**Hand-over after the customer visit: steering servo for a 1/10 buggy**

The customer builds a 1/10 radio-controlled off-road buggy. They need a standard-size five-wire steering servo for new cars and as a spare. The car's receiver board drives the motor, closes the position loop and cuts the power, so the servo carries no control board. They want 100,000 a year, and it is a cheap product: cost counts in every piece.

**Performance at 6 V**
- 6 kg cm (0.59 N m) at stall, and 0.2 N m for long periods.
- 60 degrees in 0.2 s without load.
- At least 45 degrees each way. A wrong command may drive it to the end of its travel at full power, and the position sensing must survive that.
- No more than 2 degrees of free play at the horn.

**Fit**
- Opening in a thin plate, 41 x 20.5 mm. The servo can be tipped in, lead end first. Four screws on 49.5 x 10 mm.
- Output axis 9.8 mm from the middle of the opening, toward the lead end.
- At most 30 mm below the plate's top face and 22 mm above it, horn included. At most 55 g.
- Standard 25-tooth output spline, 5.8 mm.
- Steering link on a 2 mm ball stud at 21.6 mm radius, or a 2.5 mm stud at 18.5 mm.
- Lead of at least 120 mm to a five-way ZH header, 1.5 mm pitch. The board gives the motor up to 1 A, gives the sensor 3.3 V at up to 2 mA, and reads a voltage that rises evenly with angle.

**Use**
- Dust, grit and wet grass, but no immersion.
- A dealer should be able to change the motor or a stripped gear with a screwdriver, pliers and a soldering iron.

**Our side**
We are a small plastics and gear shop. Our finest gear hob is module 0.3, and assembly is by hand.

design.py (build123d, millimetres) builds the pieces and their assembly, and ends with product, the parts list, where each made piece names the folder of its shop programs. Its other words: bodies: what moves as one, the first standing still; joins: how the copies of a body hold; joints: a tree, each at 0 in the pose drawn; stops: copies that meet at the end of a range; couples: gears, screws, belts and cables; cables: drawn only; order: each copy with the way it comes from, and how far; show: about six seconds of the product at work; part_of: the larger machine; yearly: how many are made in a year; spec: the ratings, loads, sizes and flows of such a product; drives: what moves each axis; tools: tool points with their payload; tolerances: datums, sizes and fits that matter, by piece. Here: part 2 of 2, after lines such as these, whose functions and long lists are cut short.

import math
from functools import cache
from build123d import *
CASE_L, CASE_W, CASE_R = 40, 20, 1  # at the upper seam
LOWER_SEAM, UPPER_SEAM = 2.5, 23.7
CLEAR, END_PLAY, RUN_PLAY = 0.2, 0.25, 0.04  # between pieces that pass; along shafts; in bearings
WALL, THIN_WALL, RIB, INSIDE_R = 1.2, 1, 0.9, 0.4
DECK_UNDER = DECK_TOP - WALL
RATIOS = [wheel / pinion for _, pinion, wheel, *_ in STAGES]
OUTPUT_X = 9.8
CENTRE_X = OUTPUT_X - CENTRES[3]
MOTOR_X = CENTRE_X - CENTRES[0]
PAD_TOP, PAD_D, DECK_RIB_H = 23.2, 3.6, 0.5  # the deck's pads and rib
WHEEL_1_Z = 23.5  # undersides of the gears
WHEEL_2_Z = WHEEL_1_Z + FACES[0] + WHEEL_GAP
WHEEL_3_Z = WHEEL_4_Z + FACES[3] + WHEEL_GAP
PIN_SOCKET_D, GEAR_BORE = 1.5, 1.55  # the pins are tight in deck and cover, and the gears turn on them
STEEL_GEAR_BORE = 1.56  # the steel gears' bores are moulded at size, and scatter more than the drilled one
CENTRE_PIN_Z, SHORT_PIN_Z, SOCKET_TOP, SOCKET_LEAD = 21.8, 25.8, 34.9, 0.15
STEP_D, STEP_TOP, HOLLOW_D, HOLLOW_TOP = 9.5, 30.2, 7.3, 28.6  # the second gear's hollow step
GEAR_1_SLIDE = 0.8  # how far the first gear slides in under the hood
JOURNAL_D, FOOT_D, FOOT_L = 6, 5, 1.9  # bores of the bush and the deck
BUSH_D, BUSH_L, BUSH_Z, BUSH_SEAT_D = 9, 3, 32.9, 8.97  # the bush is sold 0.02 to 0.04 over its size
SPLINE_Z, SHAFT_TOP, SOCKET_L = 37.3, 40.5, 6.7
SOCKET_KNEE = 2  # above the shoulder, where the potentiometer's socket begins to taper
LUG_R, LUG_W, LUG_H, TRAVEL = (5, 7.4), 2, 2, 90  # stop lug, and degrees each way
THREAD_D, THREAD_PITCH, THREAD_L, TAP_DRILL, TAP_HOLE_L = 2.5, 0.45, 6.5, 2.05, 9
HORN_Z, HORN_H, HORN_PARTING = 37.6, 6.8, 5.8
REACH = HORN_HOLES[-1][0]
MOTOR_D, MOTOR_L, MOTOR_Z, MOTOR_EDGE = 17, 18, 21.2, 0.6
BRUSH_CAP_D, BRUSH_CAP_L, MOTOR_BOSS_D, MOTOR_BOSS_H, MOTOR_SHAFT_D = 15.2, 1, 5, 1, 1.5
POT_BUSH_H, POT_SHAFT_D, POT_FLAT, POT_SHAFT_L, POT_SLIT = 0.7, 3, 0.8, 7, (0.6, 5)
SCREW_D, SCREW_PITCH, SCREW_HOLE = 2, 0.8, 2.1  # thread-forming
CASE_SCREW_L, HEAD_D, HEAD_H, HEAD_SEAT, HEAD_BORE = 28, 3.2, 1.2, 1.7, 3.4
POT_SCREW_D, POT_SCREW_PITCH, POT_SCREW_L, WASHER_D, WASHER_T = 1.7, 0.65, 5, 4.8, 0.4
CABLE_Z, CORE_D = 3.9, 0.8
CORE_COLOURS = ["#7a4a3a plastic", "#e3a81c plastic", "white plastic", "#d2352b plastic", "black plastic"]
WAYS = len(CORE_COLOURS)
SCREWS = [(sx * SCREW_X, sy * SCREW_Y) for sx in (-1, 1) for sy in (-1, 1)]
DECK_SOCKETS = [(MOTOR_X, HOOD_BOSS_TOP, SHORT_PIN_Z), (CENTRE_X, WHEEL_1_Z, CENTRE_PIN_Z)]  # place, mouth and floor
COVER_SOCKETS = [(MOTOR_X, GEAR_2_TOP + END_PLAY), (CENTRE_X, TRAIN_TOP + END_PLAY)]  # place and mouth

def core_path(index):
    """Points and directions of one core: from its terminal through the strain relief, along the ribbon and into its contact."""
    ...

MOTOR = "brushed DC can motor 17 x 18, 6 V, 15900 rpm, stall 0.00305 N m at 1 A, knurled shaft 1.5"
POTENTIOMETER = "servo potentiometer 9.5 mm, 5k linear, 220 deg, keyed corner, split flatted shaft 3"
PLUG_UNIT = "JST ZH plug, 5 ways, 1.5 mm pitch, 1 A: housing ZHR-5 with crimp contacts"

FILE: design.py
CASE_PLASTIC, BLACK = "PA6-GF30", "#222224 plastic"
GEAR_STEEL = "case-hardening steel 16MnCr5"
SHAFT_STEEL = "alloy steel 42CrMo4"
STALL_TORQUE = 0.59  # N m
OUTER_HOLE = [OUTPUT_X - REACH, 0, HORN_Z + HORN_H]


def forming_thread(d, pitch, length):
    return [{"male": True, "d": d, "pitch": -pitch, "from": [0, 0, 0], "to": [0, 0, -length]}]


def hinge(name, x, z):
    return {"name": name, "type": "hinge", "on": "case", "moves": name, "at": [x, 0, z], "axis": [0, 0, 1]}


def band(d, x, z, size, **more):
    """The limits of a round feature on an upright axis."""
    return {"at": [x, 0, z], "d": d, "size": size, **more}


def jig_hole(d, x, z):
    """The holes that set the gears' centres are cut in a jig."""
    return band(d, x, z, "H9", position=0.05)


product = {
    "name": "RC steering servo, five-wire, standard size",
    "yearly": 100000,
    "part_of": "1/10 radio-controlled car",
    "pieces": {
        "Middle case": {"folder": "middle_case", "material": CASE_PLASTIC, "finish": BLACK},
        "Top cover": {"folder": "top_cover", "material": CASE_PLASTIC, "finish": BLACK},
        "Bottom cover": {"folder": "bottom_cover", "material": CASE_PLASTIC, "finish": BLACK},
        "Horn": {"folder": "horn", "material": CASE_PLASTIC, "finish": BLACK},
        "Strain relief": {"folder": "strain_relief", "material": "TPU", "finish": "black rubber"},
        "Motor pinion": {"folder": "motor_pinion", "material": "brass C360", "finish": "brass"},
        "First gear": {"folder": "first_gear", "material": "acetal (POM)", "finish": "white plastic"},
        "Second gear": {"folder": "second_gear", "material": GEAR_STEEL, "finish": "steel"},
        "Third gear": {"folder": "third_gear", "material": GEAR_STEEL, "finish": "steel"},
        "Output gear": {"folder": "output_gear", "material": SHAFT_STEEL, "finish": "blackened steel", "threads": [
            {"male": False, "d": THREAD_D, "pitch": THREAD_PITCH, "from": [0, 0, SHAFT_TOP - PAD_TOP], "to": [0, 0, SHAFT_TOP - PAD_TOP - THREAD_L]}]},
        "Output bush": {"bought": "sintered bronze bush 6 x 9 x 3", "material": "sintered bronze SINT-A50, oil-soaked", "finish": "bronze", "grams": 0.7},
        "Shaft seal": {"bought": "O-ring 6 x 1, NBR, 70 Shore A", "material": "NBR rubber", "finish": "black rubber", "grams": 0.02},
        "Motor": {"bought": MOTOR, "material": "steel", "finish": "zinc steel", "grams": 15.7},  # with its armature's mass
        "Motor shaft": {"bought": MOTOR, "material": "steel", "finish": "steel", "grams": 0.3},
        "Potentiometer": {"bought": POTENTIOMETER, "material": "PBT-GF30", "finish": "dark green plastic", "grams": 1.4},
        "Potentiometer shaft": {"bought": POTENTIOMETER, "material": "acetal (POM)", "finish": "white plastic", "grams": 0.1},
        "Capacitor": {"bought": "ceramic disc capacitor 100 nF 50 V, tinned leads", "material": "ceramic", "finish": "#c98a3a paint", "grams": 0.1},
        "Centre pin": {"bought": "hardened dowel pin, oversize, 1.5 s6 x 13, length +0/-0.2, steel", "material": "hardened steel, 60 HRC", "finish": "ground steel", "grams": 0.18},
        "Short pin": {"bought": "hardened dowel pin, oversize, 1.5 s6 x 9, length +0/-0.2, steel", "material": "hardened steel, 60 HRC", "finish": "ground steel", "grams": 0.12},
        "Case screw": {"bought": "thread-forming screw for plastics 2 x 28, pan head, cross recess", "material": "steel", "finish": "zinc steel",
                       "grams": 0.6, "threads": forming_thread(SCREW_D, SCREW_PITCH, CASE_SCREW_L)},
        "Potentiometer screw": {"bought": "thread-forming screw for plastics 1.7 x 5, washer head, cross recess", "material": "steel", "finish": "zinc steel",
                                "grams": 0.18, "threads": forming_thread(POT_SCREW_D, POT_SCREW_PITCH, POT_SCREW_L)},
        "Horn screw, thread lock": {"bought": "ISO7045 M2.5x6", "finish": "blackened steel"},
        "Plug housing": {"bought": PLUG_UNIT, "material": "PA6", "finish": "white plastic", "grams": 0.1},
        "Plug contact": {"bought": PLUG_UNIT, "material": "phosphor bronze", "finish": "tin", "grams": 0.02},
    },
    "bodies": {
        "case": ["Middle case-1"],
        "output": ["Output gear-1", "Horn-1", "Horn screw, thread lock-1", "Potentiometer shaft-1"],
        "third gear": ["Third gear-1"],
        "second gear": ["Second gear-1"],
        "first gear": ["First gear-1"],
        "rotor": ["Motor shaft-1", "Motor pinion-1"],
    },
    "joins": [
        ["Motor pinion-1", "Motor shaft-1", "press"],  # over the shaft's knurl
        ["Motor-1", "Middle case-1", "glue"],  # two dabs of an elastic glue, which let go when the motor is changed
        ["Capacitor-1", "Motor-1", "solder"],
        ["Output bush-1", "Top cover-1", "press"],  # to its shoulder; the output gear's collar shuts it in
        ["Shaft seal-1", "Top cover-1", "press"],  # tight in its groove, so that the shaft turns in it; the bush shuts it in
        *[[pin, case, "press"] for pin in ("Centre pin-1", "Short pin-1") for case in ("Middle case-1", "Top cover-1")],  # light: the cover pushes on by hand
        ["Horn-1", "Output gear-1", "press"],  # snug on the spline
        ["Potentiometer shaft-1", "Output gear-1", "press"],  # light, at its tip, so that the wiper follows without play
    ],
    "joints": [
        {**hinge("output", OUTPUT_X, BUSH_Z), "range": [-TRAVEL, TRAVEL]},
        hinge("third gear", CENTRE_X, WHEEL_3_Z),
        hinge("second gear", MOTOR_X, WHEEL_3_Z),
        hinge("first gear", CENTRE_X, WHEEL_1_Z),
        hinge("rotor", MOTOR_X, MOTOR_Z),
    ],
    "stops": [{"joint": "output", "at": end, "between": ["Output gear-1", "Top cover-1"]} for end in (-TRAVEL, TRAVEL)],
    # The meshes, both pins and the output's foot are greased before the top cover goes on; the grease is no piece
    "couples": [
        {"follows": "third gear", "drive": "output", "ratio": -RATIOS[3], "between": ["Third gear-1", "Output gear-1"]},
        {"follows": "second gear", "drive": "third gear", "ratio": -RATIOS[2], "between": ["Second gear-1", "Third gear-1"]},
        {"follows": "first gear", "drive": "second gear", "ratio": -RATIOS[1], "between": ["First gear-1", "Second gear-1"]},
        {"follows": "rotor", "drive": "first gear", "ratio": -RATIOS[0], "between": ["Motor pinion-1", "First gear-1"]},
    ],
    # Teeth and bearings together leave 1.4 degrees of free play at the horn.
    # 258:1 at 76%: the motor's 3.05 mN m give 0.6 N m at stall, 0.01 of it for the O-ring, and 35% for long; 15900 rpm swing 60 degrees in 0.16 s.
    "drives": [{"joint": "output", "by": ["Motor-1", "Motor shaft-1"], "rated": 0.2, "peak": STALL_TORQUE, "speed": 369, "brake": False}],
    # The servo lifts nothing: the payload is its pull on the steering link at stall, 27 N across the arm
    "tools": [{"on": "Horn-1", "at": OUTER_HOLE, "payload_kg": 2.8}],
    # Motor rail: 6 V, 1 A at stall, from the H-bridge on the car's board; red and black run to the motor's tags, with 100 nF across them.
    # Sensor rail: 3.3 V, 0.7 mA, from the same board; white and brown feed the potentiometer's track, and yellow returns its wiper.
    # The servo has no board, brake or stop button of its own: the car's board closes the loop and cuts the motor.
    # The five cores are one ribbon, bonded into the strain relief, soldered at one end and crimped at the other; drawn as five cables
    "cables": [{"d": CORE_D, "finish": colour, "through": core_path(index)} for index, colour in enumerate(CORE_COLOURS)],
    "order": [
        {"put": ["Middle case-1"]},
        {"group": "motor", "steps": [
            {"put": ["Motor-1", "Motor shaft-1"]},
            {"put": ["Motor pinion-1"], "from": [0, 0, 1], "travel": 6},
            {"put": ["Capacitor-1"], "from": [0, 0, -1], "travel": 6}]},
        {"put": ["@motor"], "from": [0, 0, -1], "travel": 28},
        {"put": ["Potentiometer-1", "Potentiometer shaft-1"], "from": [0, 0, -1], "travel": 30},
        {"put": ["Potentiometer screw-1", "Potentiometer screw-2"], "from": [0, 0, -1], "travel": 24},
        {"put": ["First gear-1"], "path": [[GEAR_1_SLIDE, 0, 0], [0, 0, 10]]},
        {"put": ["Centre pin-1", "Short pin-1"], "from": [0, 0, 1], "travel": 12},
        {"put": ["Second gear-1"], "from": [0, 0, 1], "travel": 14},
        {"put": ["Output gear-1"], "from": [0, 0, 1], "travel": 16},
        {"put": ["Third gear-1"], "from": [0, 0, 1], "travel": 16},
        {"group": "top", "steps": [
            {"put": ["Top cover-1"]},
            {"put": ["Shaft seal-1"], "from": [0, 0, -1], "travel": 14},
            {"put": ["Output bush-1"], "from": [0, 0, -1], "travel": 14}]},
        {"put": ["@top"], "from": [0, 0, 1], "travel": 20},
        # Plug, ribbon and strain relief come as one lead, whose five cores are soldered on before the sleeve is seated; listed apart
        {"put": ["Plug housing-1", *[f"Plug contact-{way + 1}" for way in range(WAYS)]], "from": [0, 0, 1], "travel": 10},
        {"put": ["Strain relief-1"], "from": [0, 0, -1], "travel": 8},
        {"put": ["Bottom cover-1"], "from": [0, 0, -1], "travel": 8},
        {"put": [f"Case screw-{k + 1}" for k in range(len(SCREWS))], "from": [0, 0, -1], "travel": 32},
        {"put": ["Horn-1"], "from": [0, 0, 1], "travel": 8},
        {"put": ["Horn screw, thread lock-1"], "from": [0, 0, 1], "travel": 12},
    ],
    "show": [
        {"move": {"output": 40}, "seconds": 0.8},
        {"move": {"output": -40}, "seconds": 1.2},
        {"move": {"output": TRAVEL}, "seconds": 1.4},
        {"move": {"output": -TRAVEL}, "seconds": 1.8},
        {"move": {"output": 0}, "seconds": 1},
    ],
    "tolerances": {
        "Middle case": {"datums": [[0, (CASE_W - THIN_WALL) / 2, UPPER_SEAM], [MOTOR_X, (MOTOR_BOSS_D + RUN_PLAY) / 2, MOTOR_Z + MOTOR_BOSS_H / 2],
                                   [OUTPUT_X, FOOT_D / 2, DECK_UNDER]],
                        "features": [*(jig_hole(PIN_SOCKET_D, x, floor + 1) for x, _, floor in DECK_SOCKETS), jig_hole(FOOT_D, OUTPUT_X, DECK_UNDER)]},
        "Top cover": {"datums": [[0, (CASE_W - THIN_WALL) / 2, UPPER_SEAM], [OUTPUT_X, BUSH_SEAT_D / 2, BUSH_Z + 1], [MOTOR_X, PIN_SOCKET_D / 2, SOCKET_TOP - 1]],
                      "features": [*(jig_hole(PIN_SOCKET_D, x, SOCKET_TOP - 1) for x, _ in COVER_SOCKETS), band(BUSH_SEAT_D, OUTPUT_X, BUSH_Z + 1, [-0.045, 0.045])]},
        "First gear": {"features": [jig_hole(GEAR_BORE, 0, 1)]},
        "Second gear": {"features": [band(STEEL_GEAR_BORE, 0, STEP_TOP - WHEEL_2_Z, [-0.03, 0.03])]},
        "Third gear": {"features": [band(STEEL_GEAR_BORE, 0, 1, [-0.03, 0.03])]},
        "Output gear": {"features": [band(FOOT_D - RUN_PLAY, 0, -1, [-0.05, 0.03]), band(JOURNAL_D - RUN_PLAY, 0, BUSH_Z + 1 - PAD_TOP, [-0.05, 0.03]),
                                     band(POT_SHAFT_D, 0, SOCKET_KNEE / 2, [-0.035, 0.035])]},
    },
    "spec": {
        "grams": 50,
        "volts": 6,
        "watts": 6,  # at stall
        "loads": [{"joint": "output", "newton_metres": STALL_TORQUE},
                  {"on": "Horn-1", "newtons": round(1000 * STALL_TORQUE / REACH), "way": [0, 1, 0], "at": OUTER_HOLE}],
    },
}
